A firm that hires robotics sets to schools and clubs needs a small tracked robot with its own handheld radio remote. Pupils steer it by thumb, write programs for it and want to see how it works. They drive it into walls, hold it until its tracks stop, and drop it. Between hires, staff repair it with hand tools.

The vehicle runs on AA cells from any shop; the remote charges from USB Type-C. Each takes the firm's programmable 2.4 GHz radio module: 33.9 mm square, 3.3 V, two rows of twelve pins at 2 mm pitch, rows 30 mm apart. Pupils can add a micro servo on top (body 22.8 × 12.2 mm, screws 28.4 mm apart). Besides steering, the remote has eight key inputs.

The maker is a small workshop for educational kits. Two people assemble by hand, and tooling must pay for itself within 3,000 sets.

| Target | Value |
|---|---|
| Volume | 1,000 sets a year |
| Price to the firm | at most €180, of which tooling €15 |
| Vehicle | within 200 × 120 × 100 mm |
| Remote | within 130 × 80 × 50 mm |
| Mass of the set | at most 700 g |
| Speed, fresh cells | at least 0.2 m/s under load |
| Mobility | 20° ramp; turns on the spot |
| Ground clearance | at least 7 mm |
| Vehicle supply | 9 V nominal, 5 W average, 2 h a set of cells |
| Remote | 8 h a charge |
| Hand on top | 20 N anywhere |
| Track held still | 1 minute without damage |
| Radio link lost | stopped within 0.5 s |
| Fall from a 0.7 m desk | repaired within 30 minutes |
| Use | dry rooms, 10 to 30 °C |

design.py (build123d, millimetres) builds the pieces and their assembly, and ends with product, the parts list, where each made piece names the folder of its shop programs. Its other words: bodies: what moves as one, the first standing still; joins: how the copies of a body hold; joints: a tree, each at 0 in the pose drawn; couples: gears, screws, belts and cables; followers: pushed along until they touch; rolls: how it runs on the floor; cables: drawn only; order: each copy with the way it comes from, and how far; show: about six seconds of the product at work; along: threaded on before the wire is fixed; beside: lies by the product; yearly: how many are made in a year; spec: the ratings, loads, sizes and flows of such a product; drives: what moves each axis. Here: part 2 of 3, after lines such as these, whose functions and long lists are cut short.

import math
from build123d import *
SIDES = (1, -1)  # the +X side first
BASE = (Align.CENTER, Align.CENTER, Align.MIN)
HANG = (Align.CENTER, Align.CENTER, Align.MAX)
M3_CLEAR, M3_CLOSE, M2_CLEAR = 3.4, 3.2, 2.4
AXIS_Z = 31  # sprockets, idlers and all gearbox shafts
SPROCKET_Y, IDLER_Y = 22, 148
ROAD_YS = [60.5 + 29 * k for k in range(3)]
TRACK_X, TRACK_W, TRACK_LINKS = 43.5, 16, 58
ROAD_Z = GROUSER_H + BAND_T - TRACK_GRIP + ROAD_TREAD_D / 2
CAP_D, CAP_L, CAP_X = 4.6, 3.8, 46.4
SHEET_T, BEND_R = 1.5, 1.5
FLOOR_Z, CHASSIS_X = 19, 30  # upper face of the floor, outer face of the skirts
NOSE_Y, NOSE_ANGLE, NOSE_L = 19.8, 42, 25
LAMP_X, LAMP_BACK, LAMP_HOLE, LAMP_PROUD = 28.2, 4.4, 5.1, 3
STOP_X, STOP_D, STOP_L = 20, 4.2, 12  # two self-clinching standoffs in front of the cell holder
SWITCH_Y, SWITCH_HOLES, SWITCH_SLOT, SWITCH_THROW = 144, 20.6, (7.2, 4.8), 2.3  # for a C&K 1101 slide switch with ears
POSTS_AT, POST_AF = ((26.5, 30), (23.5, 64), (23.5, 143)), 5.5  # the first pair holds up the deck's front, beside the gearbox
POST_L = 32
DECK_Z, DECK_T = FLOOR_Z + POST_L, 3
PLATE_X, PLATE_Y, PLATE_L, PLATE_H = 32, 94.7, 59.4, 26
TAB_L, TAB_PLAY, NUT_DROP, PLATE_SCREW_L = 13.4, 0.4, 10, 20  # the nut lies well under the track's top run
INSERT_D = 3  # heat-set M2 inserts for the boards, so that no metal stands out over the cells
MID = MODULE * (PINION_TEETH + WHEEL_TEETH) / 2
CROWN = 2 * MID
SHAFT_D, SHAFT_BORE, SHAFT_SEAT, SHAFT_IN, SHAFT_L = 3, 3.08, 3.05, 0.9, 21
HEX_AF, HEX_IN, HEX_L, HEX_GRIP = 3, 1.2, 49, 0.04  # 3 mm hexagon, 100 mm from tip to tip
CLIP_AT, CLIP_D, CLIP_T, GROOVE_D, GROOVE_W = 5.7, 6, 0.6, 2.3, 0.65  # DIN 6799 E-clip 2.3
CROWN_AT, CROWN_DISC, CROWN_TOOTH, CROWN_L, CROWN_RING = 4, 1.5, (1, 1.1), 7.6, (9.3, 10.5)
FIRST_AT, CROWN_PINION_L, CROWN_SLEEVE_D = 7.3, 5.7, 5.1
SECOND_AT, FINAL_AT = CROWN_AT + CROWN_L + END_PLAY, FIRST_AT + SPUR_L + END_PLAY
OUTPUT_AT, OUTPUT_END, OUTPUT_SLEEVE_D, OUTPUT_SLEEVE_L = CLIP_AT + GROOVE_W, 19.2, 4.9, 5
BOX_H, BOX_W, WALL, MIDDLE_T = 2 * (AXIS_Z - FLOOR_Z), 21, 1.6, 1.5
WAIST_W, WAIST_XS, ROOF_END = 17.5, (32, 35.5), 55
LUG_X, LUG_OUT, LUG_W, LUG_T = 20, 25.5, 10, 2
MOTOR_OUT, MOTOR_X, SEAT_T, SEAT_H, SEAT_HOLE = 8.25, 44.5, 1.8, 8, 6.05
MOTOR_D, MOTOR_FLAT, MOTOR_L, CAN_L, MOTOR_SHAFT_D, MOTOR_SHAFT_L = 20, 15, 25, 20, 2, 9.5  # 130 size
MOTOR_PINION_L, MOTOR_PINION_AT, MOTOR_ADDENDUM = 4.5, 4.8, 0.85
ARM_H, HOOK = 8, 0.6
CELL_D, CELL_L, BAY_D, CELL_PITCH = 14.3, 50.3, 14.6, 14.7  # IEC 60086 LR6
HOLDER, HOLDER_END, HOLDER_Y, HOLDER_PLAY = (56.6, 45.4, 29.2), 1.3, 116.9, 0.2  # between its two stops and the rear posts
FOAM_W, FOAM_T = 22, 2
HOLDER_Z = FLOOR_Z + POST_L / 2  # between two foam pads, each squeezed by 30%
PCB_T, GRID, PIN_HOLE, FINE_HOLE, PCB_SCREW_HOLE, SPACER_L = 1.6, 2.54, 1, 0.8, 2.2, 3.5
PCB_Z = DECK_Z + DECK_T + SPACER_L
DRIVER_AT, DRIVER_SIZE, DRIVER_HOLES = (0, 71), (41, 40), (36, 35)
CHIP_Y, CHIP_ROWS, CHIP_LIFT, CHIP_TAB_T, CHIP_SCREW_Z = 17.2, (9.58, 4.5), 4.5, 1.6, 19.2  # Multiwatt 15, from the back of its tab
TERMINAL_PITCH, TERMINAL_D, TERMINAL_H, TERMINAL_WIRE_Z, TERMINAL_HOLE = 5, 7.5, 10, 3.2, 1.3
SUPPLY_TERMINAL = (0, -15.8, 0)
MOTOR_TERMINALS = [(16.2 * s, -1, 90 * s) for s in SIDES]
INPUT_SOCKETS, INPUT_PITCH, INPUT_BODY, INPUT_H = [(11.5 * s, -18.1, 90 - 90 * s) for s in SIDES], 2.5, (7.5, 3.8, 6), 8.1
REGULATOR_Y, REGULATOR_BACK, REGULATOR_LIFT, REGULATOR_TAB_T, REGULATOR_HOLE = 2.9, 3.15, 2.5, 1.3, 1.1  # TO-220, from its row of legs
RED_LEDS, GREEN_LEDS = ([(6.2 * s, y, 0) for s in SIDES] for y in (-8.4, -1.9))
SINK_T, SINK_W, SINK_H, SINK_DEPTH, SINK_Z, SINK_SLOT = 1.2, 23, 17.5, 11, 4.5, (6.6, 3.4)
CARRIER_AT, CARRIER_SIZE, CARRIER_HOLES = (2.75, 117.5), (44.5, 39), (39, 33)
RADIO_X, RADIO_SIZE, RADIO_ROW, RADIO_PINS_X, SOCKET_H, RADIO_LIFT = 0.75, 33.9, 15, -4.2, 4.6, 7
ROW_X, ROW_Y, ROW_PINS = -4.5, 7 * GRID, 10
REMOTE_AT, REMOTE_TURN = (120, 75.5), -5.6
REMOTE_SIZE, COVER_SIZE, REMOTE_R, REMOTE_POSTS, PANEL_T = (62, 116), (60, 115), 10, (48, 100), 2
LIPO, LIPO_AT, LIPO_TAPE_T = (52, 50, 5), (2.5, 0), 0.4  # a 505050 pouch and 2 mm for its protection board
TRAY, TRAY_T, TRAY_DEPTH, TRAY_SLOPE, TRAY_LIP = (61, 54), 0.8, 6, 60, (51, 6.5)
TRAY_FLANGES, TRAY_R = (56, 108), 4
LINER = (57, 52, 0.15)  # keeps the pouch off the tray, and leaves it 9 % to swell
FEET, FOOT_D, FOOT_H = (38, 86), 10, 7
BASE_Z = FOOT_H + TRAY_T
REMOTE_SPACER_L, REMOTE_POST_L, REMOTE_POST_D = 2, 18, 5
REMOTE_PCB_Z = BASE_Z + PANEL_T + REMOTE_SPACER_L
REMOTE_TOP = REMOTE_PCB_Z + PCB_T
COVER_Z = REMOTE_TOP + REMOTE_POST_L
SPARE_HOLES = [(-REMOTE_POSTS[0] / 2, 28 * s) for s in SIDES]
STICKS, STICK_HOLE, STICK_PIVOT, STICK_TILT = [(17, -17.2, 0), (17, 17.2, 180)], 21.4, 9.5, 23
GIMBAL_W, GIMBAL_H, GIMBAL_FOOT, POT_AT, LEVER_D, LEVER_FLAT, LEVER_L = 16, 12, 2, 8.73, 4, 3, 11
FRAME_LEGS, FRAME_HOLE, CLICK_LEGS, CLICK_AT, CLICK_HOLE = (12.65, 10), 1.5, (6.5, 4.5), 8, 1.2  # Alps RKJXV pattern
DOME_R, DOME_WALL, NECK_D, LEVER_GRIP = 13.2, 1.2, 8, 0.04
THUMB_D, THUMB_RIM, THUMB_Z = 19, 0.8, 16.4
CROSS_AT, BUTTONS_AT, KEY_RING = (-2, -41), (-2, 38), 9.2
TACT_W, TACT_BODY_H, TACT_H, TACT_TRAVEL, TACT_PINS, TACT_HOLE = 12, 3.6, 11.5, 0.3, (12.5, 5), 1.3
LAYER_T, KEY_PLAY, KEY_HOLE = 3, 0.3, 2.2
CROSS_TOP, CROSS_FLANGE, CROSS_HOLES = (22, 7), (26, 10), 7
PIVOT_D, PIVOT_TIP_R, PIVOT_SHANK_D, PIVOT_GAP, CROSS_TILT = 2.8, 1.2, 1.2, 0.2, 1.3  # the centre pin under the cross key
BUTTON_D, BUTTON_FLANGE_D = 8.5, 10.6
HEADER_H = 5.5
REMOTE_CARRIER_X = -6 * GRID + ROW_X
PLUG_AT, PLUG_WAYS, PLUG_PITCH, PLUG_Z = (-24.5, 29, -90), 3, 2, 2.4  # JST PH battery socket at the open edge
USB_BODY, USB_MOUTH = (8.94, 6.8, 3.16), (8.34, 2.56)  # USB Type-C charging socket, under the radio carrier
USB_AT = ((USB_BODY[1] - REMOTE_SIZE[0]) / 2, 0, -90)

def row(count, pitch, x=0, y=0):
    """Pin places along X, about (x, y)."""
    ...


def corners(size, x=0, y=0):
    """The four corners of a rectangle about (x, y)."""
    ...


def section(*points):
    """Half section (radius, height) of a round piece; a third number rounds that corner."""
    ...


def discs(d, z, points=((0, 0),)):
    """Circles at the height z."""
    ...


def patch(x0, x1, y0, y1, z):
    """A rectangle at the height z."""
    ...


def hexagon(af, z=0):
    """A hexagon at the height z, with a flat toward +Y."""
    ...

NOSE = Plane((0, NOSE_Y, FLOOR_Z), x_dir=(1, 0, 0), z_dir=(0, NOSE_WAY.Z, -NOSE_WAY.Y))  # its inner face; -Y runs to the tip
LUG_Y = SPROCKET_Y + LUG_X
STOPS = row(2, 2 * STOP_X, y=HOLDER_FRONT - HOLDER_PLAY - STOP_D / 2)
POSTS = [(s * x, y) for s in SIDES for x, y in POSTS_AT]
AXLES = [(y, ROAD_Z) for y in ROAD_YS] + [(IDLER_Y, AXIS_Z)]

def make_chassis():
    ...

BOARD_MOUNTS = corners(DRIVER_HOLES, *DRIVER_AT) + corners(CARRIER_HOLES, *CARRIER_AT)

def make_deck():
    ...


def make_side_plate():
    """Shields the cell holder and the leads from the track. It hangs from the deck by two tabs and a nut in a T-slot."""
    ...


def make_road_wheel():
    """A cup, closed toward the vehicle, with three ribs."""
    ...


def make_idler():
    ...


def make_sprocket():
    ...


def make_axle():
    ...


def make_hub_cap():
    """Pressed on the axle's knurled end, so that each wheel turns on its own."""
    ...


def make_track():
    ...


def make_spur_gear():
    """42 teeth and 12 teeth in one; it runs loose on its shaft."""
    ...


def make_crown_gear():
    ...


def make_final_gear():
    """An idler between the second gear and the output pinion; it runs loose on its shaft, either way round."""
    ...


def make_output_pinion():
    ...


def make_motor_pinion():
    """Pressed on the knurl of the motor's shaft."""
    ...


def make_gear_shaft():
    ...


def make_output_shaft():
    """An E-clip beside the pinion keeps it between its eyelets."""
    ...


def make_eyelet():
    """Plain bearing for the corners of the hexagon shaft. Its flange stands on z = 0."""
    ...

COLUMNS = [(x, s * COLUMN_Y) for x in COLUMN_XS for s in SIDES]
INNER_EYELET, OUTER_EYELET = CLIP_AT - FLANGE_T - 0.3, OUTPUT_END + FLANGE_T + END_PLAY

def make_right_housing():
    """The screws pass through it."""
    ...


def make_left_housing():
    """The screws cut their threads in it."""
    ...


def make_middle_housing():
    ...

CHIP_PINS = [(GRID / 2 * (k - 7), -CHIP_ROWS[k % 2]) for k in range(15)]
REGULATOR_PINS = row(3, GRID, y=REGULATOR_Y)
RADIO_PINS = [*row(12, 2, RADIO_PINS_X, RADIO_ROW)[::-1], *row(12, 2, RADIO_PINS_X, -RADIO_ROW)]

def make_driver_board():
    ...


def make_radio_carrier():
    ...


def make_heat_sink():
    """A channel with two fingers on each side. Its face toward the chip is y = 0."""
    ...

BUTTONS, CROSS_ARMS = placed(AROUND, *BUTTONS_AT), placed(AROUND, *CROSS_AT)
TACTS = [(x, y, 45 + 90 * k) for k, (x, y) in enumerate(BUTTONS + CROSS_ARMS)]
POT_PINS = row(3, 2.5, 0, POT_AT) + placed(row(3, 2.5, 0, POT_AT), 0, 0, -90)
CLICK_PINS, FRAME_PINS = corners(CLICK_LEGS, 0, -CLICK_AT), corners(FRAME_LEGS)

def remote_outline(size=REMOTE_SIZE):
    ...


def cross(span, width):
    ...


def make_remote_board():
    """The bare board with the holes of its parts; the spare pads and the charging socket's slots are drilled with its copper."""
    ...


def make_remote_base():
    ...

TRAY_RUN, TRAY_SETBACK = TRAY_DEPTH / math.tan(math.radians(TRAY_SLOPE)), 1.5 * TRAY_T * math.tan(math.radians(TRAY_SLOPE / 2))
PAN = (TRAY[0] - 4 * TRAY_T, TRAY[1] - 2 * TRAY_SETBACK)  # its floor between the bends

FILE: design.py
def make_battery_tray():
    """Shuts the lithium cell in under the base, on the base's four screws. The underside of its floor is z = 0."""
    x, low, high = PAN[0] / 2, TRAY_T / 2, TRAY_DEPTH + TRAY_T / 2
    half = [(TRAY[1] / 2, low), (TRAY[1] / 2 + TRAY_RUN, high), (TRAY_FLANGES[1] / 2, high)]
    with BuildPart() as tray:
        with BuildSketch(Plane.YZ):
            with BuildLine():
                FilletPolyline(*[(-y, z) for y, z in half[::-1]], *half, radius=1.5 * TRAY_T)
            trace(line_width=TRAY_T)
        extrude(amount=TRAY_FLANGES[0] / 2, dir=(1, 0, 0), both=True)
        fillet([edge for group in (0, -1) for edge in tray.edges().filter_by(Axis.Z).group_by(Axis.Y)[group]], TRAY_R)
        extrude(discs(M3_CLEAR, TRAY_DEPTH, corners(REMOTE_POSTS)), TRAY_T, mode=Mode.SUBTRACT)
        # lips that close its sides
        Box(*PAN, TRAY_T, align=BASE)
        for s in SIDES:
            with BuildSketch(Plane.YZ.offset(s * x)):
                Rectangle(TRAY_LIP[0], TRAY_T, align=(Align.CENTER, Align.MIN))
            revolve(axis=Axis((s * x, 0, 2 * TRAY_T), (0, -s, 0)), revolution_arc=90)
            extrude(patch(s * (x + TRAY_T), s * (x + 2 * TRAY_T), -TRAY_LIP[0] / 2, TRAY_LIP[0] / 2, 2 * TRAY_T), TRAY_LIP[1] - 2 * TRAY_T)
    return tray.part


def make_remote_cover():
    with BuildPart() as cover:
        with BuildSketch():
            add(remote_outline(COVER_SIZE))
            with Locations(*[at[:2] for at in STICKS]):
                Circle(STICK_HOLE / 2, mode=Mode.SUBTRACT)
            with Locations(*BUTTONS):
                Circle(BUTTON_D / 2 + KEY_PLAY, mode=Mode.SUBTRACT)
            with Locations(CROSS_AT):
                add(cross(*[size + 4 * KEY_PLAY for size in CROSS_TOP]), mode=Mode.SUBTRACT)
            with Locations(*SPARE_HOLES):
                Circle(M3_CLOSE / 2, mode=Mode.SUBTRACT)
        extrude(amount=PANEL_T)
    return cover.part


def cross_layer(span, width):
    """One layer of the cross key; the holes line the layers up while they are cemented."""
    with BuildPart() as layer:
        extrude(cross(span, width), LAYER_T)
        with PolarLocations(CROSS_HOLES, 4):
            Cylinder(KEY_HOLE / 2, LAYER_T, align=BASE, mode=Mode.SUBTRACT)
    return layer.part


def make_cross_top():
    return cross_layer(*CROSS_TOP)


def make_cross_flange():
    """Wider than the cover's opening, which guides the key and keeps it in."""
    return cross_layer(*CROSS_FLANGE)


LEG = PCB_T + 1.2  # how far pins reach below a board's upper face
PIVOT_TOP = TACT_H - PIVOT_GAP
PIVOT_SHANK = [(PIVOT_SHANK_D / 2 - 0.2, -LEG), (PIVOT_SHANK_D / 2, 0.2 - LEG), (PIVOT_SHANK_D / 2, TACT_BODY_H), (PIVOT_D / 2, TACT_BODY_H)]


def make_cross_pivot():
    """The cross key's flat underside rocks on its round tip, so that opposite switches never close together. Its shoulder stands on their four corners, and its shank is soldered in the board."""
    with BuildPart() as pivot:
        revolve(section((0, -LEG), *PIVOT_SHANK, (PIVOT_D / 2, PIVOT_TOP, PIVOT_TIP_R), (0, PIVOT_TOP)), Axis.Z)
    return pivot.part


def make_button_top():
    with BuildPart() as layer:
        Cylinder(BUTTON_D / 2, LAYER_T, align=BASE)
    return layer.part


def make_button_flange():
    """Wider than the cover's hole, so that the button stays in."""
    with BuildPart() as layer:
        Cylinder(BUTTON_FLANGE_D / 2, LAYER_T, align=BASE)
        Cylinder(KEY_HOLE / 2, LAYER_T, align=BASE, mode=Mode.SUBTRACT)
    return layer.part


# ---------------------------------------------------------------- bought parts

def make_pan_screw(d, length, head_d, head_h, point=None):
    r, h = d / 2, head_d / 2
    tip, taper = point or (0.38 * d, 0.12 * d)
    with BuildPart() as screw:
        revolve(section((0, -length), (tip, -length), (r, taper - length), (r, 0), (h, 0), (h, 0.45 * head_h), (0.85 * h, 0.78 * head_h), (0.57 * h, head_h), (0, head_h)), Axis.Z)
        with Locations(Pos(Z=head_h), Pos(Z=head_h) * Rot(Z=90)):
            Box(0.55 * head_d, 0.13 * head_d, 1.2 * head_h, mode=Mode.SUBTRACT)
    return screw.part


def make_nut(d, af, height):
    with BuildPart() as nut:
        extrude(hexagon(af), height)
        revolve(section((d / 2, 0), (af / 2, 0), (0.6 * af, 0.06 * af), (0.6 * af, height - 0.06 * af), (af / 2, height), (d / 2, height)), Axis.Z, mode=Mode.INTERSECT)
    return nut.part


def make_lock_nut(d, af, hexagon_h, height):
    """With a nylon insert."""
    with BuildPart() as nut:
        add(make_nut(d, af, hexagon_h))
        revolve(section((d / 2, hexagon_h), (0.47 * af, hexagon_h), (0.4 * af, height), (d / 2, height)), Axis.Z)
    return nut.part


def make_e_clip():
    with BuildPart() as clip:
        with BuildSketch():
            Circle(CLIP_D / 2)
            Circle(GROOVE_D / 2, mode=Mode.SUBTRACT)
            Rectangle(CLIP_D, 1.95, align=(Align.MIN, Align.CENTER), mode=Mode.SUBTRACT)
        extrude(amount=CLIP_T)
    return clip.part


def make_insert():
    with BuildPart() as insert:
        Cylinder(INSERT_D / 2, DECK_T, align=HANG)
        Cylinder(1, DECK_T, align=HANG, mode=Mode.SUBTRACT)
    return insert.part


def make_foot():
    with BuildPart() as foot:
        Cone(0.42 * FOOT_D, FOOT_D / 2, FOOT_H, align=HANG)
    return foot.part


def make_spacer(d, bore, length):
    with BuildPart() as spacer:
        Cylinder(d / 2, length, align=BASE)
        Cylinder(bore / 2, length, align=BASE, mode=Mode.SUBTRACT)
    return spacer.part


def make_deck_post():
    with BuildPart() as post:
        extrude(hexagon(POST_AF), POST_L)
        Cylinder(1.5, POST_L, align=BASE, mode=Mode.SUBTRACT)
    return post.part


def motor_outline(z):
    with BuildSketch(Plane.XY.offset(z)) as sketch:
        Circle(MOTOR_D / 2)
        Rectangle(MOTOR_FLAT, MOTOR_D, mode=Mode.INTERSECT)
    return sketch.sketch


def make_motor_can():
    """Its front face is z = 0, and +Y is up."""
    with BuildPart() as can:
        extrude(motor_outline(0), -CAN_L)
        fillet(can.edges().group_by(Axis.Z)[-1], 0.8)
        Cylinder(3, 1.6, align=BASE)
        extrude(discs(13.4, -1), 1 - CAN_L, mode=Mode.SUBTRACT)
        Cylinder(MOTOR_SHAFT_D / 2 + 0.02, 4, mode=Mode.SUBTRACT)
    return can.part


TAB_PITCH, TAB_Z, TAB_Y = 5, 2.5 - MOTOR_L, MOTOR_D / 2 + 2


def make_motor_end_cap():
    with BuildPart() as cap:
        extrude(motor_outline(-CAN_L), CAN_L - MOTOR_L)
        extrude(discs(10, -MOTOR_L), -2)
        with Locations(*[(x, y, -CAN_L) for x, y in row(2, MOTOR_FLAT)]):
            Box(1.8, ARM_H, MOTOR_L - CAN_L, align=HANG, mode=Mode.SUBTRACT)
        with Locations(*[(x, TAB_Y, TAB_Z) for x, _ in row(2, TAB_PITCH)]):
            Box(1.8, 3, 0.4, align=(Align.CENTER, Align.MAX, Align.CENTER))
        extrude(discs(MOTOR_SHAFT_D + 0.04, -CAN_L), CAN_L - MOTOR_L - 1, mode=Mode.SUBTRACT)
    return cap.part


def make_motor_rotor():
    with BuildPart() as rotor:
        extrude(discs(MOTOR_SHAFT_D, MOTOR_SHAFT_L), -MOTOR_SHAFT_L - MOTOR_L - 0.9)
        revolve(section((0, -1.1), (2, -1.1), (2, -3), (6.4, -4), (6.4, -15), (2, -17), (2, 0.1 - CAN_L), (0, 0.1 - CAN_L)), Axis.Z)
    return rotor.part


def make_motor_capacitor():
    """Ceramic disc across the motor's tabs; its legs end on z = 0."""
    with BuildPart() as capacitor:
        with Locations((0, 0, -5)):
            Cylinder(2.6, 1.8, rotation=(90, 0, 0))
        with Locations(*row(2, TAB_PITCH - 0.6)):
            Box(0.5, 0.5, 5, align=HANG)
    return capacitor.part


FUSE_LEGS = 5.1
FUSE_KNEE, FUSE_BEND, FUSE_REACH = 1.5, 45, 5.5  # the motor fuse's legs: straight, bent up, and on to the middle of its disc


def make_motor_fuse():
    """Radial resettable fuse, RXEF030, bent up clear of the motor's warm can; its legs end on z = 0."""
    knee = Pos(Z=FUSE_KNEE) * Rot(X=-FUSE_BEND)
    with BuildPart() as fuse:
        with Locations(knee * Pos(Z=FUSE_REACH)):
            Cylinder(3.7, 3, rotation=(90, 0, 0))
        fillet(fuse.edges().filter_by(GeomType.CIRCLE), 1)
        with Locations(*row(2, FUSE_LEGS)):
            Box(0.5, 0.5, FUSE_KNEE, align=BASE)
            with Locations(knee):
                Box(0.5, 0.5, FUSE_REACH, align=BASE)
    return fuse.part


def make_cell():
    r = CELL_D / 2
    with BuildPart() as cell:
        revolve(section((0, 0), (r - 0.4, 0), (r, 0.5), (r, 48.6), (r - 0.4, 49.1), (2.55, 49.1), (2.55, CELL_L), (0, CELL_L)), Axis.Z)
    return cell.part


CELL_PLUS = HOLDER[0] / 2 - HOLDER_END - 0.4
BAYS = [(y, s * CELL_PITCH / 2) for y, _ in row(3, CELL_PITCH) for s in SIDES]
CELLS = [Pos(0, y, z) * Rot(Y=90 * way) * Pos(Z=CELL_PLUS - CELL_L) for (y, z), way in zip(BAYS, (-1, 1, 1, -1, -1, 1))]


def make_cell_holder():
    inside = HOLDER[0] - 2 * HOLDER_END
    with BuildPart() as holder:
        with BuildSketch(Plane.YZ):
            RectangleRounded(HOLDER[1], HOLDER[2], 4)
        extrude(amount=HOLDER[0] / 2, both=True)
        with Locations(*[(0, 0, s * (CELL_PITCH / 2 + 7.8)) for s in SIDES]):
            Box(inside, 2 * HOLDER[1], 10, mode=Mode.SUBTRACT)
        with Locations(*[(0, y, z) for y, z in BAYS]):
            Cylinder(BAY_D / 2, inside, rotation=(0, 90, 0), mode=Mode.SUBTRACT)
        # springs and contact studs
        with Locations(*CELLS):
            Cone(4, 2, inside - CELL_L - 0.4, align=HANG)
        with Locations(*[cell * Pos(Z=CELL_L) for cell in CELLS]):
            Cylinder(2.5, 0.4, align=BASE)
    return holder.part


def make_pad(length, width, thickness):
    with BuildPart() as pad:
        Box(length, width, thickness, align=BASE)
    return pad.part


SWITCH_BODY, SWITCH_EAR_T, SWITCH_PINS, SWITCH_LUG, KNOB_W = (12.7, 6.6, 6.4), 0.5, row(3, 4.7), (0.8, 2, 4), 3.9  # power switch


def make_power_switch():
    """Its flange lies on z = 0, and the knob points down."""
    with BuildPart() as switch:
        Box(25.4, SWITCH_BODY[1], SWITCH_EAR_T, align=BASE)
        Box(*SWITCH_BODY, align=BASE)
        with Locations(*[(x, y, SWITCH_BODY[2]) for x, y in SWITCH_PINS]):
            Box(*SWITCH_LUG, align=BASE)
        Box(KNOB_W + SWITCH_THROW, KNOB_W + 0.1, 1, align=BASE, mode=Mode.SUBTRACT)
        with Locations((0, 0, 1)):
            Box(8 + SWITCH_THROW, 5.1, 2.6, align=BASE, mode=Mode.SUBTRACT)
        extrude(discs(M2_CLEAR, 0, row(2, SWITCH_HOLES)), SWITCH_EAR_T, mode=Mode.SUBTRACT)
    return switch.part


def make_switch_knob():
    with BuildPart() as knob:
        with Locations((0, 0, 1.05)):
            Box(8, 5, 2.5, align=BASE)
            Box(KNOB_W, KNOB_W, 6, align=HANG)
    return knob.part


def make_fuse():
    """Radial resettable fuse, RUEF135; its legs end on z = 0, with their front on y = 0."""
    with BuildPart() as fuse:
        with Locations((0, 0.25, 5.5)):
            Box(8.9, 3, 10.5, align=BASE)
        fillet(fuse.edges(), 1.2)
        with Locations(*row(2, FUSE_LEGS, y=0.25)):
            Box(0.5, 0.5, 7, align=BASE)
    return fuse.part


def make_led():
    with BuildPart() as led:
        Cylinder(2.9, 1, align=BASE)
        Cylinder(2.5, 6.1, align=BASE)
        with Locations((0, 0, 6.1)):
            Sphere(2.5, arc_size1=0, align=BASE)
        with Locations(*row(2, GRID)):
            Box(0.5, 0.5, 4, align=HANG)
    return led.part


PLUG_L = 10.5


def make_lamp_plug():
    """Two-way housing that grips the lamp's legs."""
    with BuildPart() as plug:
        Box(5.8, 4.8, PLUG_L, align=BASE)
        with Locations((0, -2.4, 0)):
            Box(4.6, 1.8, 3.5, align=BASE)
        with Locations(*row(2, GRID)):
            Box(0.48, 0.48, 4.5, align=BASE, mode=Mode.SUBTRACT)
        with Locations(*[(x, 0, PLUG_L) for x, _ in row(2, GRID)]):
            Box(1.9, 2.8, 3, align=HANG, mode=Mode.SUBTRACT)
        with Locations(*[(x, -2.4, 6) for x, _ in row(2, GRID)]):
            Box(1, 1, 2.6, mode=Mode.SUBTRACT)
    return plug.part


def make_terminal(ways):
    """Screw terminal; the wires enter from -Y."""
    pins = row(ways, TERMINAL_PITCH)
    with BuildPart() as terminal:
        with BuildSketch(Plane.YZ):
            Polygon((-TERMINAL_D / 2, 0), (TERMINAL_D / 2, 0), (TERMINAL_D / 2, 6), (2.3, TERMINAL_H), (-2.3, TERMINAL_H), (-TERMINAL_D / 2, 6), align=None)
        extrude(amount=ways * TERMINAL_PITCH / 2, both=True)
        extrude(discs(3.4, TERMINAL_H, pins), -2, mode=Mode.SUBTRACT)
        with Locations(*[(x, 0, TERMINAL_H - 2) for x, _ in pins]):
            Box(3, 0.6, 0.6, align=HANG, mode=Mode.SUBTRACT)
        with Locations(*[(x, -TERMINAL_D / 2, TERMINAL_WIRE_Z) for x, _ in pins]):
            Box(3.2, 6, 3.8, mode=Mode.SUBTRACT)
        extrude(discs(1, 0, pins), -LEG)
    return terminal.part


def make_socket(ways, pitch, height, pin):
    pins = row(ways, pitch)
    with BuildPart() as socket:
        Box(ways * pitch, pitch, height, align=BASE)
        with Locations(*pins):
            Box(pin, pin, LEG, align=HANG)
        with Locations(*[(x, y, height) for x, y in pins]):
            Box(pin - 0.02, pin - 0.02, 3.5, align=HANG, mode=Mode.SUBTRACT)
    return socket.part


INPUT_ROOM = (6.3, 2.8)


def make_input_socket():
    """JST B2B-EH-A; the slot in its wall keys the plug."""
    with BuildPart() as socket:
        Box(*INPUT_BODY, align=BASE)
        with Locations((0, 0, 1.5)):
            Box(*INPUT_ROOM, INPUT_H, align=BASE, mode=Mode.SUBTRACT)
            Box(1.2, INPUT_BODY[1], INPUT_H, align=(Align.CENTER, Align.MIN, Align.MIN), mode=Mode.SUBTRACT)
        with Locations(*row(2, INPUT_PITCH)):
            Box(0.64, 0.64, LEG, align=HANG)
    return socket.part


def make_input_plug():
    """JST EHR-2, as it sits in the socket."""
    with BuildPart() as plug:
        with Locations((0, 0, INPUT_H)):
            Box(INPUT_ROOM[0] + 0.02, INPUT_ROOM[1] - 0.1, INPUT_H - 1.5, align=HANG)
            Box(1, INPUT_BODY[1] / 2, INPUT_H - 2, align=(Align.CENTER, Align.MIN, Align.MAX))
            Box(*INPUT_BODY[:2], INPUT_H - INPUT_BODY[2], align=HANG)
        with Locations(*[(x, 0, INPUT_H) for x, _ in row(2, INPUT_PITCH)]):
            Box(1.8, 2.2, 2, align=HANG, mode=Mode.SUBTRACT)
    return plug.part


def make_regulator_body():
    """TO-220 body, about its middle leg."""
    with BuildPart() as body:
        extrude(patch(-5, 5, REGULATOR_BACK - 4.4, REGULATOR_BACK - REGULATOR_TAB_T, REGULATOR_LIFT), 9)
        with Locations(*[(x, 0, REGULATOR_LIFT) for x, _ in REGULATOR_PINS]):
            Box(0.8, 0.5, REGULATOR_LIFT + LEG, align=HANG)
    return body.part


def make_regulator_tab():
    with BuildPart() as tab:
        extrude(patch(-5, 5, REGULATOR_BACK - REGULATOR_TAB_T, REGULATOR_BACK, REGULATOR_LIFT), 15.5)
        chamfer(tab.edges().filter_by(Axis.Y).group_by(Axis.Z)[-1], 1.5)
        with Locations((0, REGULATOR_BACK, REGULATOR_LIFT + 12.7)):
            Cylinder(1.85, 4, rotation=(90, 0, 0), mode=Mode.SUBTRACT)
    return tab.part


def make_header():
    """Stacking header between the remote's board and the radio carrier."""
    with BuildPart() as header:
        Box(ROW_PINS * GRID, GRID, HEADER_H, align=BASE)
        with Locations(*[(x, y, HEADER_H / 2) for x, y in row(ROW_PINS, GRID)]):
            Box(0.64, 0.64, HEADER_H + 2 * LEG)
    return header.part


def make_chip_body():
    """Multiwatt 15 body. The back of its tab is y = 0."""
    with BuildPart() as body:
        with Locations((0, -CHIP_TAB_T, CHIP_LIFT)):
            Box(20, 2.9, 10.7, align=(Align.CENTER, Align.MAX, Align.MIN))
    return body.part


def make_chip_tab():
    with BuildPart() as tab:
        with Locations((0, 0, CHIP_LIFT)):
            Box(20, CHIP_TAB_T, 17.5, align=(Align.CENTER, Align.MAX, Align.MIN))
        chamfer(tab.edges().filter_by(Axis.Y).group_by(Axis.Z)[-1], 2.2)
        with Locations((0, 0, CHIP_SCREW_Z)):
            Cylinder(1.85, 4, rotation=(90, 0, 0), mode=Mode.SUBTRACT)
    return tab.part


def make_chip_leg(reach):
    """From under the body to a hole so far in front of the tab's back."""
    with BuildPart() as leg:
        with BuildSketch(Plane.YZ) as outline:
            Polygon((-0.25, -LEG), (0.25, -LEG), (0.25, CHIP_LIFT - 0.5), (reach - 3, CHIP_LIFT - 0.5), (reach - 3, CHIP_LIFT), (-0.25, CHIP_LIFT), align=None)
            fillet(outline.vertices().sort_by_distance((0, CHIP_LIFT))[0], 0.6)
        extrude(amount=0.35, both=True)
    return leg.part


def make_radio():
    """The module's board with its pins; the antenna is at +X."""
    with BuildPart() as radio:
        with BuildSketch() as outline:
            Rectangle(RADIO_SIZE, RADIO_SIZE)
            fillet(outline.vertices().group_by(Axis.X)[-1], 5)
        extrude(amount=PCB_T)
        with Locations(*[(RADIO_PINS_X, s * RADIO_ROW) for s in SIDES]):
            Box(24, 2, RADIO_LIFT - SOCKET_H, align=HANG)
        with Locations(*[(x, y, PCB_T + 0.5) for x, y in RADIO_PINS]):
            Box(0.5, 0.5, PCB_T + 0.5 + RADIO_LIFT - SOCKET_H + 3, align=HANG)
    return radio.part


def make_radio_shield():
    with BuildPart() as shield:
        with Locations((-2.2, 0, PCB_T)):
            Box(21, 25, 1.4, align=BASE)
        fillet(shield.edges().group_by(Axis.Z)[-1], 0.4)
    return shield.part


PLUNGER_D, RIVETS = 6.6, corners((8.8, 8.8))


def make_tact_switch():
    with BuildPart() as switch:
        Box(TACT_W, TACT_W, TACT_BODY_H, align=BASE)
        extrude(discs(1.7, TACT_BODY_H, RIVETS), 0.7)
        extrude(discs(PLUNGER_D + 1.5, TACT_BODY_H), -1 - TACT_TRAVEL, mode=Mode.SUBTRACT)
        with Locations(*[(x, y, 1.5) for x, y in corners(TACT_PINS)]):
            Box(0.6, 0.9, 1.5 + LEG, align=HANG)
    return switch.part


def make_tact_plate():
    with BuildPart() as plate:
        extrude(patch(-5.5, 5.5, -5.5, 5.5, TACT_BODY_H), 0.3)
        extrude(discs(1.7, TACT_BODY_H, RIVETS), 0.3, mode=Mode.SUBTRACT)
        extrude(discs(PLUNGER_D + 0.3, TACT_BODY_H), 0.3, mode=Mode.SUBTRACT)
    return plate.part


def make_tact_plunger():
    with BuildPart() as plunger:
        extrude(discs(PLUNGER_D + 1.3, TACT_BODY_H), -1)
        extrude(discs(PLUNGER_D, TACT_BODY_H), TACT_H - TACT_BODY_H)
    return plunger.part


def make_stick_base():
    """The gimbal's foot with the frame's four legs, and the push switch at -Y."""
    with BuildPart() as base:
        extrude(patch(-GIMBAL_W / 2, GIMBAL_W / 2, -GIMBAL_W / 2, GIMBAL_W / 2, 0), GIMBAL_FOOT)
        extrude(patch(-5, 5, -14.5, 0, 0), GIMBAL_FOOT)
        extrude(discs(CLICK_HOLE - 0.2, 0, CLICK_PINS), -LEG)
        extrude(discs(FRAME_HOLE - 0.2, 0, FRAME_PINS), -LEG)
    return base.part


def make_stick_gimbal():
    with BuildPart() as gimbal:
        extrude(patch(-GIMBAL_W / 2, GIMBAL_W / 2, -GIMBAL_W / 2, GIMBAL_W / 2, GIMBAL_FOOT), GIMBAL_H - GIMBAL_FOOT)
        fillet(gimbal.edges().group_by(Axis.Z)[-1], 1)
        with Locations((0, 0, STICK_PIVOT)):
            Sphere(4.55, mode=Mode.SUBTRACT)
        extrude(patch(-3, 3, -13.8, -GIMBAL_W / 2, GIMBAL_FOOT), 2.6)
        extrude(discs(3.2, GIMBAL_FOOT, [(0, -11)]), 4)
    return gimbal.part


def make_stick_pot():
    """One of the stick's two potentiometers, on the gimbal's +Y face."""
    with BuildPart() as pot:
        extrude(patch(-4.6, 4.6, GIMBAL_W / 2, GIMBAL_W / 2 + 2.6, 0), GIMBAL_H - 0.5)
        fillet(pot.edges().filter_by(Axis.Y).group_by(Axis.Z)[-1], 2)
        with Locations((0, GIMBAL_W / 2 + 2.6, 6.5)):
            Cylinder(2.4, 1, rotation=(90, 0, 0), mode=Mode.SUBTRACT)
        extrude(discs(0.8, 0, POT_PINS[:3]), -LEG)
    return pot.part


def lever_section(z, grip=0):
    """The stick's 4 mm lever with its two flats."""
    with BuildSketch(Plane.XY.offset(z)) as sketch:
        Circle((LEVER_D - grip) / 2)
        Rectangle(LEVER_D, LEVER_FLAT - grip, mode=Mode.INTERSECT)
    return sketch.sketch


SKIRT_LIFT, STEM_Z = 3, 5.5


def make_thumb_cap():
    """Dome, neck and thumb pad; the dome is wider than the cover's hole, which keeps it on. Its origin is the stick's pivot."""
    inner, neck, pad = DOME_R - DOME_WALL, NECK_D / 2, THUMB_D / 2 - THUMB_RIM
    inner_top, outer_top = [(x, math.sqrt(r ** 2 - x ** 2)) for r, x in ((inner, 3.3), (DOME_R, neck))]
    skirt = [(math.sqrt(r ** 2 - SKIRT_LIFT ** 2), SKIRT_LIFT) for r in (inner, DOME_R)]
    with BuildPart() as cap:
        with BuildSketch(Plane.XZ):
            with BuildLine():
                Polyline((0, THUMB_Z - 0.5), (1.3, THUMB_Z - 0.5), (1.45, LEVER_L), (1.45, STEM_Z), (3.1, STEM_Z), inner_top)
                RadiusArc(inner_top, skirt[0], inner)
                Line(*skirt)
                RadiusArc(skirt[1], outer_top, -DOME_R)
                Polyline(outer_top, (neck, THUMB_Z - 1.2), (pad, THUMB_Z - THUMB_RIM))
                ThreePointArc((pad, THUMB_Z - THUMB_RIM), (THUMB_D / 2, THUMB_Z), (pad, THUMB_Z + THUMB_RIM))
                TangentArc((0, THUMB_Z + 1.6), (pad, THUMB_Z + THUMB_RIM), tangent=(1, 0))
                Line((0, THUMB_Z + 1.6), (0, THUMB_Z - 0.5))
            make_face()
        revolve(axis=Axis.Z)
        extrude(lever_section(STEM_Z, LEVER_GRIP), LEVER_L - STEM_Z, mode=Mode.SUBTRACT)
    return cap.part


def make_stick_lever():
    with BuildPart() as lever:
        Sphere(4.5)
        extrude(lever_section(0), LEVER_L)
    return lever.part


PLUG_SPAN = PLUG_PITCH * (PLUG_WAYS - 1) / 2  # from the middle to an outer pin


def make_battery_socket():
    """JST S3B-PH-K; the plug enters from -Y."""
    with BuildPart() as socket:
        extrude(patch(-PLUG_SPAN - 1.95, PLUG_SPAN + 1.95, -6.25, 1.35, 0), 2 * PLUG_Z)
        extrude(patch(-PLUG_SPAN - 1.35, PLUG_SPAN + 1.35, -6.25, -1.4, PLUG_Z), 1.75, both=True, mode=Mode.SUBTRACT)
        with Locations(*row(PLUG_WAYS, PLUG_PITCH)):
            Box(0.5, 0.5, LEG, align=HANG)
    return socket.part


def make_battery_plug():
    """JST PHR-3, as it sits in the socket."""
    with BuildPart() as plug:
        extrude(patch(-PLUG_SPAN - 1.36, PLUG_SPAN + 1.36, -6.25, -1.4, PLUG_Z), 1.7, both=True)
        extrude(patch(-PLUG_SPAN - 1.9, PLUG_SPAN + 1.9, -8.2, -6.25, PLUG_Z), 2.2, both=True)
        with Locations(*[(x, -8.2, PLUG_Z) for x, _ in row(PLUG_WAYS, PLUG_PITCH)]):
            Box(1.5, 4, 2, mode=Mode.SUBTRACT)
    return plug.part


def make_charging_socket():
    """GCT USB4125; the plug enters from -Y."""
    width, length, height = USB_BODY
    with BuildPart() as socket:
        with BuildSketch(Plane.XZ):
            with Locations((0, height / 2)):
                RectangleRounded(width, height, 1.4)
        extrude(amount=length / 2, both=True)
        with BuildSketch(Plane.XZ.offset(length / 2)):
            with Locations((0, height / 2)):
                RectangleRounded(*USB_MOUTH, 1.1)
                Rectangle(6.7, 0.7, mode=Mode.SUBTRACT)
        extrude(amount=-6.2, mode=Mode.SUBTRACT)
    return socket.part


def make_lipo():
    with BuildPart() as cell:
        Box(*LIPO, align=BASE)
        fillet(cell.edges(), 1.2)
    return cell.part


# ---------------------------------------------------------------- places

def across(side, x, y=SPROCKET_Y, z=AXIS_Z):
    """On an axis across the vehicle: Z out to that side, X to the tail."""
    return Plane((side * x, y, z), x_dir=(0, 1, 0), z_dir=(side, 0, 0)).location


def at_motor(side):
    return Plane((side * MOTOR_OUT, SPROCKET_Y + MOTOR_X, AXIS_Z), x_dir=(1, 0, 0), z_dir=(0, -1, 0)).location


def at_motor_fuse(side):
    """Between the ends of its legs, one of which lies on the motor's outer tab."""
    return at_motor(side) * Pos(side * (TAB_PITCH + FUSE_LEGS) / 2, TAB_Y - 0.4, TAB_Z + 0.2)


def at_lamp(side):
    """At the lamp's flange, with Z along its plug."""
    return NOSE.location * Pos(side * LAMP_X, LAMP_BACK - NOSE_L, LAMP_PROUD + 1)


def on(board, x, y, turn=0):
    """On the upper face of a board."""
    return board * Pos(x, y, PCB_T) * Rot(Z=turn)


FLIP = Rot(X=180)
MID_Y, CROWN_Y = SPROCKET_Y + MID, SPROCKET_Y + CROWN
DECK_TOP = DECK_Z + DECK_T
SWITCH_SCREWS = row(2, SWITCH_HOLES, y=SWITCH_Y)
SWITCH_TOP = FLOOR_Z + SWITCH_BODY[2] + SWITCH_LUG[2]
WASHER_T, FLAT_WASHER_T = 0.4, 0.5  # DIN 6798 A 3.2; ISO 7089 and nylon
DRIVER = Pos(*DRIVER_AT, PCB_Z)
CHIP = on(DRIVER, 0, CHIP_Y)
REMOTE = Pos(*REMOTE_AT) * Rot(Z=REMOTE_TURN)
REMOTE_BOARD = REMOTE * Pos(Z=REMOTE_PCB_Z)
CARRIERS = [Pos(*CARRIER_AT, PCB_Z), on(REMOTE_BOARD, REMOTE_CARRIER_X, 0, 180) * Pos(Z=HEADER_H)]
RADIOS = [on(carrier, RADIO_X, 0) * Pos(Z=RADIO_LIFT) for carrier in CARRIERS]
PIVOTS = [on(REMOTE_BOARD, *at) * Pos(Z=STICK_PIVOT) for at in STICKS]


def key_layer(at, layer):
    return on(REMOTE_BOARD, *at) * Pos(Z=TACT_H + layer * LAYER_T)


if __name__ == "__main__":
    m3x8, m3x12, m3_nut = make_pan_screw(3, 8, 5.6, 2.4), make_pan_screw(3, 12, 5.6, 2.4), make_lock_nut(3, 5.5, 2.4, 4)
    m3x10, plate_screw, tapping_screw = make_pan_screw(3, 10, 5.6, 2.4), make_pan_screw(3, PLATE_SCREW_L, 5.6, 2.4), make_pan_screw(2.9, 32, 5.5, 2.4, (0.3, 2.3))
    m2x5, m2x8, m2_nut, insert = make_pan_screw(2, 5, 4, 1.6), make_pan_screw(2, 8, 4, 1.6), make_lock_nut(2, 4, 1.6, 2.2), make_insert()
    washer, flat_washer, e_clip = make_spacer(6, 3.2, WASHER_T), make_spacer(7, 3.2, FLAT_WASHER_T), make_e_clip()
    post, stop, side_plate, spacer = make_deck_post(), make_spacer(STOP_D, 3, STOP_L), make_side_plate(), make_spacer(4, 2.2, SPACER_L)
    road_wheel, idler, sprocket, axle, hub_cap, track = make_road_wheel(), make_idler(), make_sprocket(), make_axle(), make_hub_cap(), make_track()
    spur, crown, final, output_pinion, motor_pinion = make_spur_gear(), make_crown_gear(), make_final_gear(), make_output_pinion(), make_motor_pinion()
    gear_shaft, output_shaft, eyelet = make_gear_shaft(), make_output_shaft(), make_eyelet()
    can, end_cap, rotor, capacitor, motor_fuse = make_motor_can(), make_motor_end_cap(), make_motor_rotor(), make_motor_capacitor(), make_motor_fuse()
    cell, foam, led, lamp_plug, motor_terminal = make_cell(), make_pad(HOLDER[0], FOAM_W, FOAM_T), make_led(), make_lamp_plug(), make_terminal(2)
    input_socket, input_plug, radio_socket, header = make_input_socket(), make_input_plug(), make_socket(12, 2, SOCKET_H, 0.5), make_header()
    front_leg, rear_leg = [make_chip_leg(reach) for reach in CHIP_ROWS]
    carrier, radio, shield = make_radio_carrier(), make_radio(), make_radio_shield()
    remote_post, remote_spacer, foot = make_spacer(REMOTE_POST_D, 3, REMOTE_POST_L), make_spacer(REMOTE_POST_D + 1, 3.2, REMOTE_SPACER_L), make_foot()
    tact, tact_plate, plunger = make_tact_switch(), make_tact_plate(), make_tact_plunger()
    stick_base, gimbal, pot, lever, thumb_cap = make_stick_base(), make_stick_gimbal(), make_stick_pot(), make_stick_lever(), make_thumb_cap()
    button_top, button_flange, cross_top, cross_flange = make_button_top(), make_button_flange(), make_cross_top(), make_cross_flange()
    under = FLOOR_Z - SHEET_T

    assembly = Compound(children=[
        Location() * make_chassis(),  # Chassis
        Pos(Z=DECK_Z) * make_deck(),  # Deck
        *[Pos(x, y, FLOOR_Z) * Rot(Z=90) * post for x, y in POSTS],  # Deck post
        *[Pos(x, y, under) * FLIP * washer for x, y in POSTS],  # Post washer
        *[Pos(x, y, under - WASHER_T) * FLIP * m3x8 for x, y in POSTS],  # Post screw
        *[Pos(x, y, DECK_TOP) * flat_washer for x, y in POSTS],  # Deck washer
        *[Pos(x, y, DECK_TOP + FLAT_WASHER_T) * m3x8 for x, y in POSTS],  # Deck screw
        *[across(s, PLATE_X - DECK_T / 2 * s, PLATE_Y, DECK_Z) * Rot(X=90 - 90 * s) * side_plate for s in SIDES],  # Side plate
        *[Pos(s * PLATE_X, PLATE_Y, DECK_TOP) * plate_screw for s in SIDES],  # Side plate screw
        *[Pos(s * PLATE_X, PLATE_Y, DECK_Z - NUT_DROP) * FLIP * m3_nut for s in SIDES],  # Side plate nut

        *[across(1, 0, y, z) * axle for y, z in AXLES],  # Axle
        *[across(s, TRACK_X, y, ROAD_Z) * road_wheel for s in SIDES for y in ROAD_YS],  # Road wheel
        *[across(s, TRACK_X, IDLER_Y) * idler for s in SIDES],  # Idler
        *[across(s, CAP_X, y, z) * hub_cap for s in SIDES for y, z in AXLES],  # Hub cap
        *[across(s, TRACK_X) * sprocket for s in SIDES],  # Sprocket
        *[across(1, s * TRACK_X) * track for s in SIDES],  # Track

        across(1, 0) * make_middle_housing(),  # Middle housing
        across(1, 0) * make_right_housing(),  # Right housing
        across(1, 0) * make_left_housing(),  # Left housing
        *[across(1, BOX_W if x < MID else WAIST_W) * Pos(x, y) * tapping_screw for x, y in COLUMNS],  # Housing screw
        *[Pos(s * LUG_OUT, LUG_Y, FLOOR_Z + LUG_T) * m3x10 for s in SIDES],  # Gearbox screw
        *[Pos(s * LUG_OUT, LUG_Y, under) * FLIP * flat_washer for s in SIDES],  # Gearbox washer
        *[Pos(s * LUG_OUT, LUG_Y, under - FLAT_WASHER_T) * FLIP * m3_nut for s in SIDES],  # Gearbox nut
        *[across(s, INNER_EYELET) * eyelet for s in SIDES],  # Eyelet
        *[across(s, OUTER_EYELET) * FLIP * eyelet for s in SIDES],  # Eyelet
        *[across(s, HEX_IN) * output_shaft for s in SIDES],  # Output shaft
        *[across(s, OUTPUT_AT - CLIP_T) * e_clip for s in SIDES],  # Output clip
        *[across(s, OUTPUT_AT) * output_pinion for s in SIDES],  # Output pinion

        *[across(s, SHAFT_IN, y) * gear_shaft for y in (MID_Y, CROWN_Y) for s in SIDES],  # Gear shaft
        *[across(s, FINAL_AT, MID_Y) * final for s in SIDES],  # Final gear
        *[across(s, x, y) * spur for x, y in ((FIRST_AT, MID_Y), (SECOND_AT, CROWN_Y)) for s in SIDES],  # Spur gear
        *[across(s, CROWN_AT, CROWN_Y) * crown for s in SIDES],  # Crown gear
        *[at_motor(s) * Pos(Z=MOTOR_PINION_AT) * motor_pinion for s in SIDES],  # Motor pinion
        *[at_motor(s) * can for s in SIDES],  # Motor
        *[at_motor(s) * end_cap for s in SIDES],  # Motor end cap
        *[at_motor(s) * rotor for s in SIDES],  # Motor rotor
        *[at_motor(s) * Pos(0, TAB_Y - 1.5, TAB_Z - 0.45) * Rot(X=90) * capacitor for s in SIDES],  # Motor capacitor
        *[at_motor_fuse(s) * motor_fuse for s in SIDES],  # Motor fuse

        *[Pos(x, y, under) * stop for x, y in STOPS],  # Holder stop
        *[Pos(0, HOLDER_Y, z) * foam for z in (FLOOR_Z, DECK_Z - FOAM_T)],  # Holder pad
        Pos(0, HOLDER_Y, HOLDER_Z) * make_cell_holder(),  # Cell holder
        *[Pos(0, HOLDER_Y, HOLDER_Z) * place * cell for place in CELLS],  # Cell
        Pos(0, SWITCH_Y, FLOOR_Z) * make_power_switch(),  # Power switch
        Pos(SWITCH_THROW / 2, SWITCH_Y, FLOOR_Z) * make_switch_knob(),  # Power switch knob
        *[Pos(x, y, under) * FLIP * m2x5 for x, y in SWITCH_SCREWS],  # Switch screw
        *[Pos(x, y, FLOOR_Z + SWITCH_EAR_T) * m2_nut for x, y in SWITCH_SCREWS],  # Switch nut
        Pos(SWITCH_PINS[2][0] / 2, SWITCH_Y - SWITCH_LUG[1] / 2, SWITCH_TOP - 2.5) * Rot(Z=180) * make_fuse(),  # Fuse
        *[at_lamp(s) * FLIP * led for s in SIDES],  # Headlamp
        *[at_lamp(s) * lamp_plug for s in SIDES],  # Lamp plug

        *[Pos(x, y, DECK_TOP) * spacer for x, y in BOARD_MOUNTS],  # Board spacer
        *[Pos(x, y, PCB_Z + PCB_T) * m2x8 for x, y in BOARD_MOUNTS],  # Board screw
        *[Pos(x, y, DECK_TOP) * insert for x, y in BOARD_MOUNTS],  # Board insert
        DRIVER * make_driver_board(),  # Driver board
        on(DRIVER, *SUPPLY_TERMINAL) * make_terminal(3),  # Supply terminal
        *[on(DRIVER, *at) * motor_terminal for at in MOTOR_TERMINALS],  # Motor terminal
        *[on(DRIVER, *at) * input_socket for at in INPUT_SOCKETS],  # Input socket
        *[on(DRIVER, *at) * input_plug for at in INPUT_SOCKETS],  # Input plug
        *[on(DRIVER, *at) * led for at in RED_LEDS],  # Red LED
        *[on(DRIVER, *at) * led for at in GREEN_LEDS],  # Green LED
        on(DRIVER, 0, REGULATOR_Y) * make_regulator_body(),  # Regulator
        on(DRIVER, 0, REGULATOR_Y) * make_regulator_tab(),  # Regulator tab
        CHIP * make_chip_body(),  # Bridge chip
        CHIP * make_chip_tab(),  # Bridge chip tab
        *[CHIP * Pos(*at) * front_leg for at in CHIP_PINS[::2]],  # Bridge chip front leg
        *[CHIP * Pos(*at) * rear_leg for at in CHIP_PINS[1::2]],  # Bridge chip rear leg
        CHIP * Pos(Z=SINK_Z) * make_heat_sink(),  # Heat sink
        CHIP * Pos(0, SINK_T, CHIP_SCREW_Z) * Rot(X=-90) * washer,  # Heat sink washer
        CHIP * Pos(0, SINK_T + WASHER_T, CHIP_SCREW_Z) * Rot(X=-90) * make_pan_screw(3, 6, 5.6, 2.4),  # Heat sink screw
        CHIP * Pos(0, -CHIP_TAB_T, CHIP_SCREW_Z) * Rot(X=90) * make_nut(3, 5.5, 2.4),  # Heat sink nut
        *[place * carrier for place in CARRIERS],  # Radio carrier
        *[on(place, RADIO_X + RADIO_PINS_X, s * RADIO_ROW) * radio_socket for place in CARRIERS for s in SIDES],  # Radio socket
        *[place * radio for place in RADIOS],  # Radio module
        *[place * shield for place in RADIOS],  # Radio shield

        REMOTE * Pos(*LIPO_AT, BASE_Z - LIPO_TAPE_T - LIPO[2]) * make_lipo(),  # Remote battery
        REMOTE * Pos(*LIPO_AT, BASE_Z - LIPO_TAPE_T) * make_pad(40, 40, LIPO_TAPE_T),  # Remote battery tape
        REMOTE * Pos(Z=FOOT_H - TRAY_DEPTH) * make_battery_tray(),  # Battery tray
        REMOTE * Pos(Z=FOOT_H - TRAY_DEPTH + TRAY_T) * make_pad(*LINER),  # Tray liner
        *[REMOTE * Pos(x, y, FOOT_H) * foot for x, y in corners(FEET)],  # Remote foot
        REMOTE * Pos(Z=BASE_Z) * make_remote_base(),  # Remote base
        REMOTE_BOARD * make_remote_board(),  # Remote board
        REMOTE * Pos(Z=COVER_Z) * make_remote_cover(),  # Remote cover
        *[REMOTE * Pos(x, y, BASE_Z + PANEL_T) * remote_spacer for x, y in corners(REMOTE_POSTS)],  # Remote spacer
        *[REMOTE * Pos(x, y, REMOTE_TOP) * remote_post for x, y in corners(REMOTE_POSTS)],  # Remote post
        *[REMOTE * Pos(x, y, BASE_Z - TRAY_T) * FLIP * m3x12 for x, y in corners(REMOTE_POSTS)],  # Remote base screw
        *[REMOTE * Pos(x, y, COVER_Z + PANEL_T) * m3x8 for x, y in corners(REMOTE_POSTS)],  # Remote cover screw
        *[on(REMOTE_BOARD, REMOTE_CARRIER_X - ROW_X, s * ROW_Y) * header for s in SIDES],  # Stacking header
        on(REMOTE_BOARD, *PLUG_AT) * make_battery_socket(),  # Battery socket
        on(REMOTE_BOARD, *PLUG_AT) * make_battery_plug(),  # Battery plug
        on(REMOTE_BOARD, *USB_AT) * make_charging_socket(),  # Charging socket
        *[on(REMOTE_BOARD, *at) * tact for at in TACTS],  # Tact switch
        *[on(REMOTE_BOARD, *at) * tact_plate for at in TACTS],  # Tact switch plate
        *[on(REMOTE_BOARD, *at) * plunger for at in TACTS],  # Tact switch plunger
        *[on(REMOTE_BOARD, *at) * stick_base for at in STICKS],  # Stick base
        *[on(REMOTE_BOARD, *at) * gimbal for at in STICKS],  # Stick gimbal
        *[on(REMOTE_BOARD, *at) * Rot(Z=turn) * pot for at in STICKS for turn in (0, -90)],  # Stick potentiometer
        *[place * lever for place in PIVOTS],  # Stick lever
        *[place * thumb_cap for place in PIVOTS],  # Thumb cap
        *[key_layer(at, k) * button_flange for at in BUTTONS for k in range(2)],  # Button flange
        *[key_layer(at, 2) * button_top for at in BUTTONS],  # Button stem
        key_layer(BUTTONS[0], 3) * button_top,  # Dark red button
        key_layer(BUTTONS[1], 3) * button_top,  # Blue button
        key_layer(BUTTONS[2], 3) * button_top,  # Red button
        key_layer(BUTTONS[3], 3) * button_top,  # Green button
        on(REMOTE_BOARD, *CROSS_AT) * make_cross_pivot(),  # Cross key pivot
        *[key_layer(CROSS_AT, k) * cross_flange for k in range(2)],  # Cross key flange
        key_layer(CROSS_AT, 2) * cross_top,  # Cross key stem
        key_layer(CROSS_AT, 3) * cross_top,  # Cross key
    ])


# ---------------------------------------------------------------- product

def made(folder, material, finish):
    return {"folder": folder, "material": material, "finish": finish}


def unit(name, material, finish, grams, **more):
    return {"bought": name, "material": material, "finish": finish, "grams": grams, **more}


def tapped(d, pitch, length):
    return [{"male": False, "d": d, "pitch": pitch, "from": [0, 0, 0], "to": [0, 0, length]}]


def copies(name, *numbers):
    return [f"{name}-{k}" for k in numbers]


def every(name, count):
    return copies(name, *range(1, count + 1))


def put(names, way=(0, 0, 1), travel=40):
    return {"put": names if isinstance(names, list) else [names], "from": list(way), "travel": travel}


ORANGE, YELLOW, GREY, BLACK, CREAM = "#f58220 plastic", "#d8bb2c plastic", "#5d5a55 plastic", "#1c1c1e plastic", "#e6dfcc plastic"
MOTOR = "brushed DC motor FA-130 with knurled shaft, 6 V, 12300 rpm, stall 2.6 mNm at 0.8 A"
RADIO = "Synapse RF Engine 2.4 GHz radio module with microcontroller, 3.3 V"
BRIDGE = "L298N dual H-bridge, Multiwatt 15, 2 A a channel"
REGULATOR = "LF50 low-drop regulator, 5 V 0.5 A, TO-220"
TACT = "tactile push switch 12 x 12 x 11.5 with return spring, 1.6 N"
STICK = "thumbstick with two 10k potentiometers, centring springs and push switch"
SWITCH = "slide switch SPDT with detent and mounting ears, 6 A 28 V"

PIECES = {
    "Chassis": made("chassis", "aluminium 5052-H32", "#14568a anodised aluminium"),
    "Deck": made("deck", "PET", "clear"),  # PETG sheet, as for the side plates and the remote's plates
    "Side plate": made("side_plate", "PET", "clear"),
    "Axle": made("axle", "stainless steel 303", "stainless steel"),
    "Road wheel": made("road_wheel", "ABS", ORANGE),
    "Idler": made("idler", "ABS", ORANGE),
    "Sprocket": made("sprocket", "ABS", ORANGE),
    "Hub cap": made("hub_cap", "ABS", ORANGE),
    "Track": made("track", "rubber NR", "#2e2b29 rubber"),  # 85 Shore A
    "Middle housing": made("middle_housing", "ABS", GREY),
    "Right housing": made("right_housing", "ABS", "clear"),
    "Left housing": made("left_housing", "ABS", "clear"),
    "Eyelet": made("eyelet", "brass C360", "brass"),
    "Output shaft": made("output_shaft", "stainless steel 303", "stainless steel"),
    "Gear shaft": made("gear_shaft", "stainless steel 303", "stainless steel"),
    "Output pinion": made("output_pinion", "acetal (POM)", YELLOW),
    "Final gear": made("final_gear", "acetal (POM)", YELLOW),
    "Spur gear": made("spur_gear", "acetal (POM)", YELLOW),
    "Crown gear": made("crown_gear", "acetal (POM)", YELLOW),
    "Motor pinion": made("motor_pinion", "acetal (POM)", CREAM),
    "Driver board": made("driver_board", "FR4", "#b8261c plastic"),
    "Radio carrier": made("radio_carrier", "FR4", "#b8261c plastic"),
    "Heat sink": made("heat_sink", "aluminium 5052-H32", "#161618 anodised aluminium"),
    "Remote board": made("remote_board", "FR4", "#b5ad6c plastic"),
    "Remote base": made("remote_base", "PET", "clear"),
    "Remote cover": made("remote_cover", "PET", "clear"),
    "Battery tray": made("battery_tray", "aluminium 5052-H32", "aluminium"),
    "Cross key pivot": made("cross_pivot", "brass C360", "brass"),
    "Button flange": made("button_flange", "acrylic", "clear"),
    "Button stem": made("button_top", "acrylic", "clear"),
    "Dark red button": made("button_top", "acrylic", "#6e1420 plastic"),
    "Blue button": made("button_top", "acrylic", "#3f7fd8 plastic"),
    "Red button": made("button_top", "acrylic", "#f5392e plastic"),
    "Green button": made("button_top", "acrylic", "#0f6a2a plastic"),
    "Cross key flange": made("cross_flange", "acrylic", "clear"),
    "Cross key stem": made("cross_top", "acrylic", "clear"),
    "Cross key": made("cross_top", "acrylic", "#2f72c8 plastic"),

    **{name: {"bought": "ISO7045 M3x8"} for name in ("Post screw", "Deck screw", "Remote cover screw")},
    **{name: {"bought": "ISO10511 M3"} for name in ("Side plate nut", "Gearbox nut")},
    "Gearbox screw": {"bought": "ISO7045 M3x10"},
    "Gearbox washer": {"bought": "ISO7089 M3"},
    "Deck washer": {"bought": "NYLON M3", "finish": "#dcdad2 plastic"},
    "Side plate screw": {"bought": "ISO7045 M3x20"},
    "Remote base screw": {"bought": "ISO7045 M3x12"},
    "Remote foot": {"bought": "FOOT 10x7"},
    "Switch nut": {"bought": "ISO10511 M2"},
    "Holder stop": {"bought": "STANDOFF M3x12"},
    "Board insert": {"bought": "INSERT M2x3"},
    "Heat sink nut": {"bought": "ISO4032 M3"},
    "Heat sink screw": {"bought": "ISO7045 M3x6"},
    "Switch screw": {"bought": "ISO7045 M2x5"},
    "Board screw": {"bought": "ISO7045 M2x8"},
    "Output clip": {"bought": "DIN6799 2.3"},
    "Housing screw": {"bought": "TAPPING 2.9x32"},
    "Cell": {"bought": "CELL AA", "finish": "#a8622e paint", "grams": 23},
    "Headlamp": {"bought": "LED 5", "finish": "#5fd08a plastic"},
    "Red LED": {"bought": "LED 5", "finish": "#b01414 plastic"},
    "Green LED": {"bought": "LED 5", "finish": "#2f8a48 plastic"},
    **{name: unit("serrated lock washer DIN 6798 A 3.2", "spring steel", "zinc steel", 0.07) for name in ("Post washer", "Heat sink washer")},
    "Deck post": unit("hexagon spacer M3 x 32, 5.5 across flats, tapped through", "aluminium 6061-T6", "aluminium", 2, threads=tapped(3, 0.5, POST_L)),
    "Remote post": unit("round nylon spacer M3 x 18, tapped through", "PA6", "#dcdad2 plastic", 0.3, threads=tapped(3, 0.5, REMOTE_POST_L)),
    "Board spacer": unit("nylon spacer 2.2 x 4 x 3.5", "PA6", "#dcdad2 plastic", 0.05),
    "Remote spacer": unit("nylon spacer 3.2 x 6 x 2", "PA6", "#dcdad2 plastic", 0.05),
    "Motor": unit(MOTOR, "steel DC01", "zinc steel", 11),
    "Motor end cap": unit(MOTOR, "PA6", CREAM, 1.5),
    "Motor rotor": unit(MOTOR, "steel C45", "steel", 5),
    "Motor capacitor": unit("ceramic suppression capacitor 100 nF 50 V", "ceramic", "#c98a2b plastic", 0.1),
    "Motor fuse": unit("resettable fuse, radial, 0.3 A hold, 0.6 A trip, 72 V", "HDPE", "#d9a520 plastic", 0.2),
    "Cell holder": unit("battery holder with leads for 6 AA cells, 9 V 2.5 Ah", "ABS", BLACK, 16),
    "Holder pad": unit("self-adhesive foam tape, 2 mm", "foam", "black foam", 0.3),
    "Power switch": unit(SWITCH, "steel DC01", "zinc steel", 2.2),
    "Power switch knob": unit(SWITCH, "PA6", BLACK, 0.2),
    "Fuse": unit("resettable fuse, radial, 1.35 A hold, 2.7 A trip, 30 V", "HDPE", "#d9a520 plastic", 0.4),
    "Lamp plug": unit("crimp plug housing, 2 ways, 2.54 mm", "PA6", CREAM, 0.4),
    "Supply terminal": unit("screw terminal block, 3 ways, 5 mm, 10 A", "PA6", BLACK, 2.4),
    "Motor terminal": unit("screw terminal block, 2 ways, 5 mm, 10 A", "PA6", BLACK, 1.6),
    "Input socket": unit("JST EH socket, 2 ways, 2.5 mm, top entry", "PA6", BLACK, 0.2),
    "Input plug": unit("JST EH crimp plug, 2 ways, 2.5 mm", "PA6", BLACK, 0.1),
    "Radio socket": unit("pin socket, 12 ways, 2 mm", "PBT-GF30", BLACK, 0.5),
    "Stacking header": unit("stacking pin header, 10 ways, 2.54 mm", "PBT-GF30", BLACK, 0.9),
    "Regulator": unit(REGULATOR, "bakelite", BLACK, 0.6),
    "Regulator tab": unit(REGULATOR, "copper", "copper", 1.4),
    "Bridge chip": unit(BRIDGE, "bakelite", BLACK, 1.2),
    "Bridge chip tab": unit(BRIDGE, "copper", "tin", 4.6),
    **{f"Bridge chip {name} leg": unit(BRIDGE, "copper", "tin", 0.03) for name in ("front", "rear")},
    "Radio module": unit(RADIO, "FR4", "#2c5f47 plastic", 5),
    "Radio shield": unit(RADIO, "nickel silver", "#c9c9cc paint", 2),
    "Remote battery": unit("lithium polymer battery 3.7 V 1.5 Ah with protection circuit, thermistor and leads", "aluminium 1050-H14", "aluminium", 27),
    "Battery socket": unit("JST PH socket, 3 ways, 2 mm, side entry", "PA6", CREAM, 0.2),
    "Battery plug": unit("JST PH crimp plug, 3 ways, 2 mm", "PA6", CREAM, 0.1),
    "Charging socket": unit("USB Type-C socket for power only, 6 pins, 5 V 3 A", "stainless steel 304", "stainless steel", 0.6),
    "Remote battery tape": unit("double-sided adhesive tape", "PET", "white plastic", 0.5),
    "Tray liner": unit("self-adhesive polyester insulating film, 0.15 mm", "PET", "white plastic", 0.6),
    "Tact switch": unit(TACT, "PA6", BLACK, 0.8),
    "Tact switch plate": unit(TACT, "stainless steel 304", "stainless steel", 0.2),
    "Tact switch plunger": unit(TACT, "PA6", BLACK, 0.4),
    "Stick base": unit(STICK, "PA6", CREAM, 1),
    "Stick gimbal": unit(STICK, "steel DC01", "zinc steel", 4),
    "Stick potentiometer": unit(STICK, "PA6", "#2c8a90 plastic", 0.6),
    "Stick lever": unit(STICK, "acetal (POM)", CREAM, 0.6),
    "Thumb cap": unit("thumbstick cap for a 4 mm lever with two flats", "ABS", "#3d3a3b plastic", 1.8),
}

UP, DOWN, ACROSS, FORWARD, BACK = (0, 0, 1), (0, 0, -1), (1, 0, 0), (0, -1, 0), (0, 1, 0)
BODIES, JOINTS, COUPLES, DRIVES, JOINS, GEARBOX_STEPS, WHEEL_STEPS, ROLLING = {"frame": ["Chassis-1"]}, [], [], [], [], [], [], []


def joint(name, kind, members, at, axis, base="frame", **more):
    BODIES[name] = members
    JOINTS.append({"name": name, "type": kind, "on": base, "moves": name, "at": list(at), "axis": list(axis), **more})


def mesh(follower, driver, ratio, *between):
    COUPLES.append({"follows": follower, "drive": driver, "ratio": ratio, "between": list(between)})
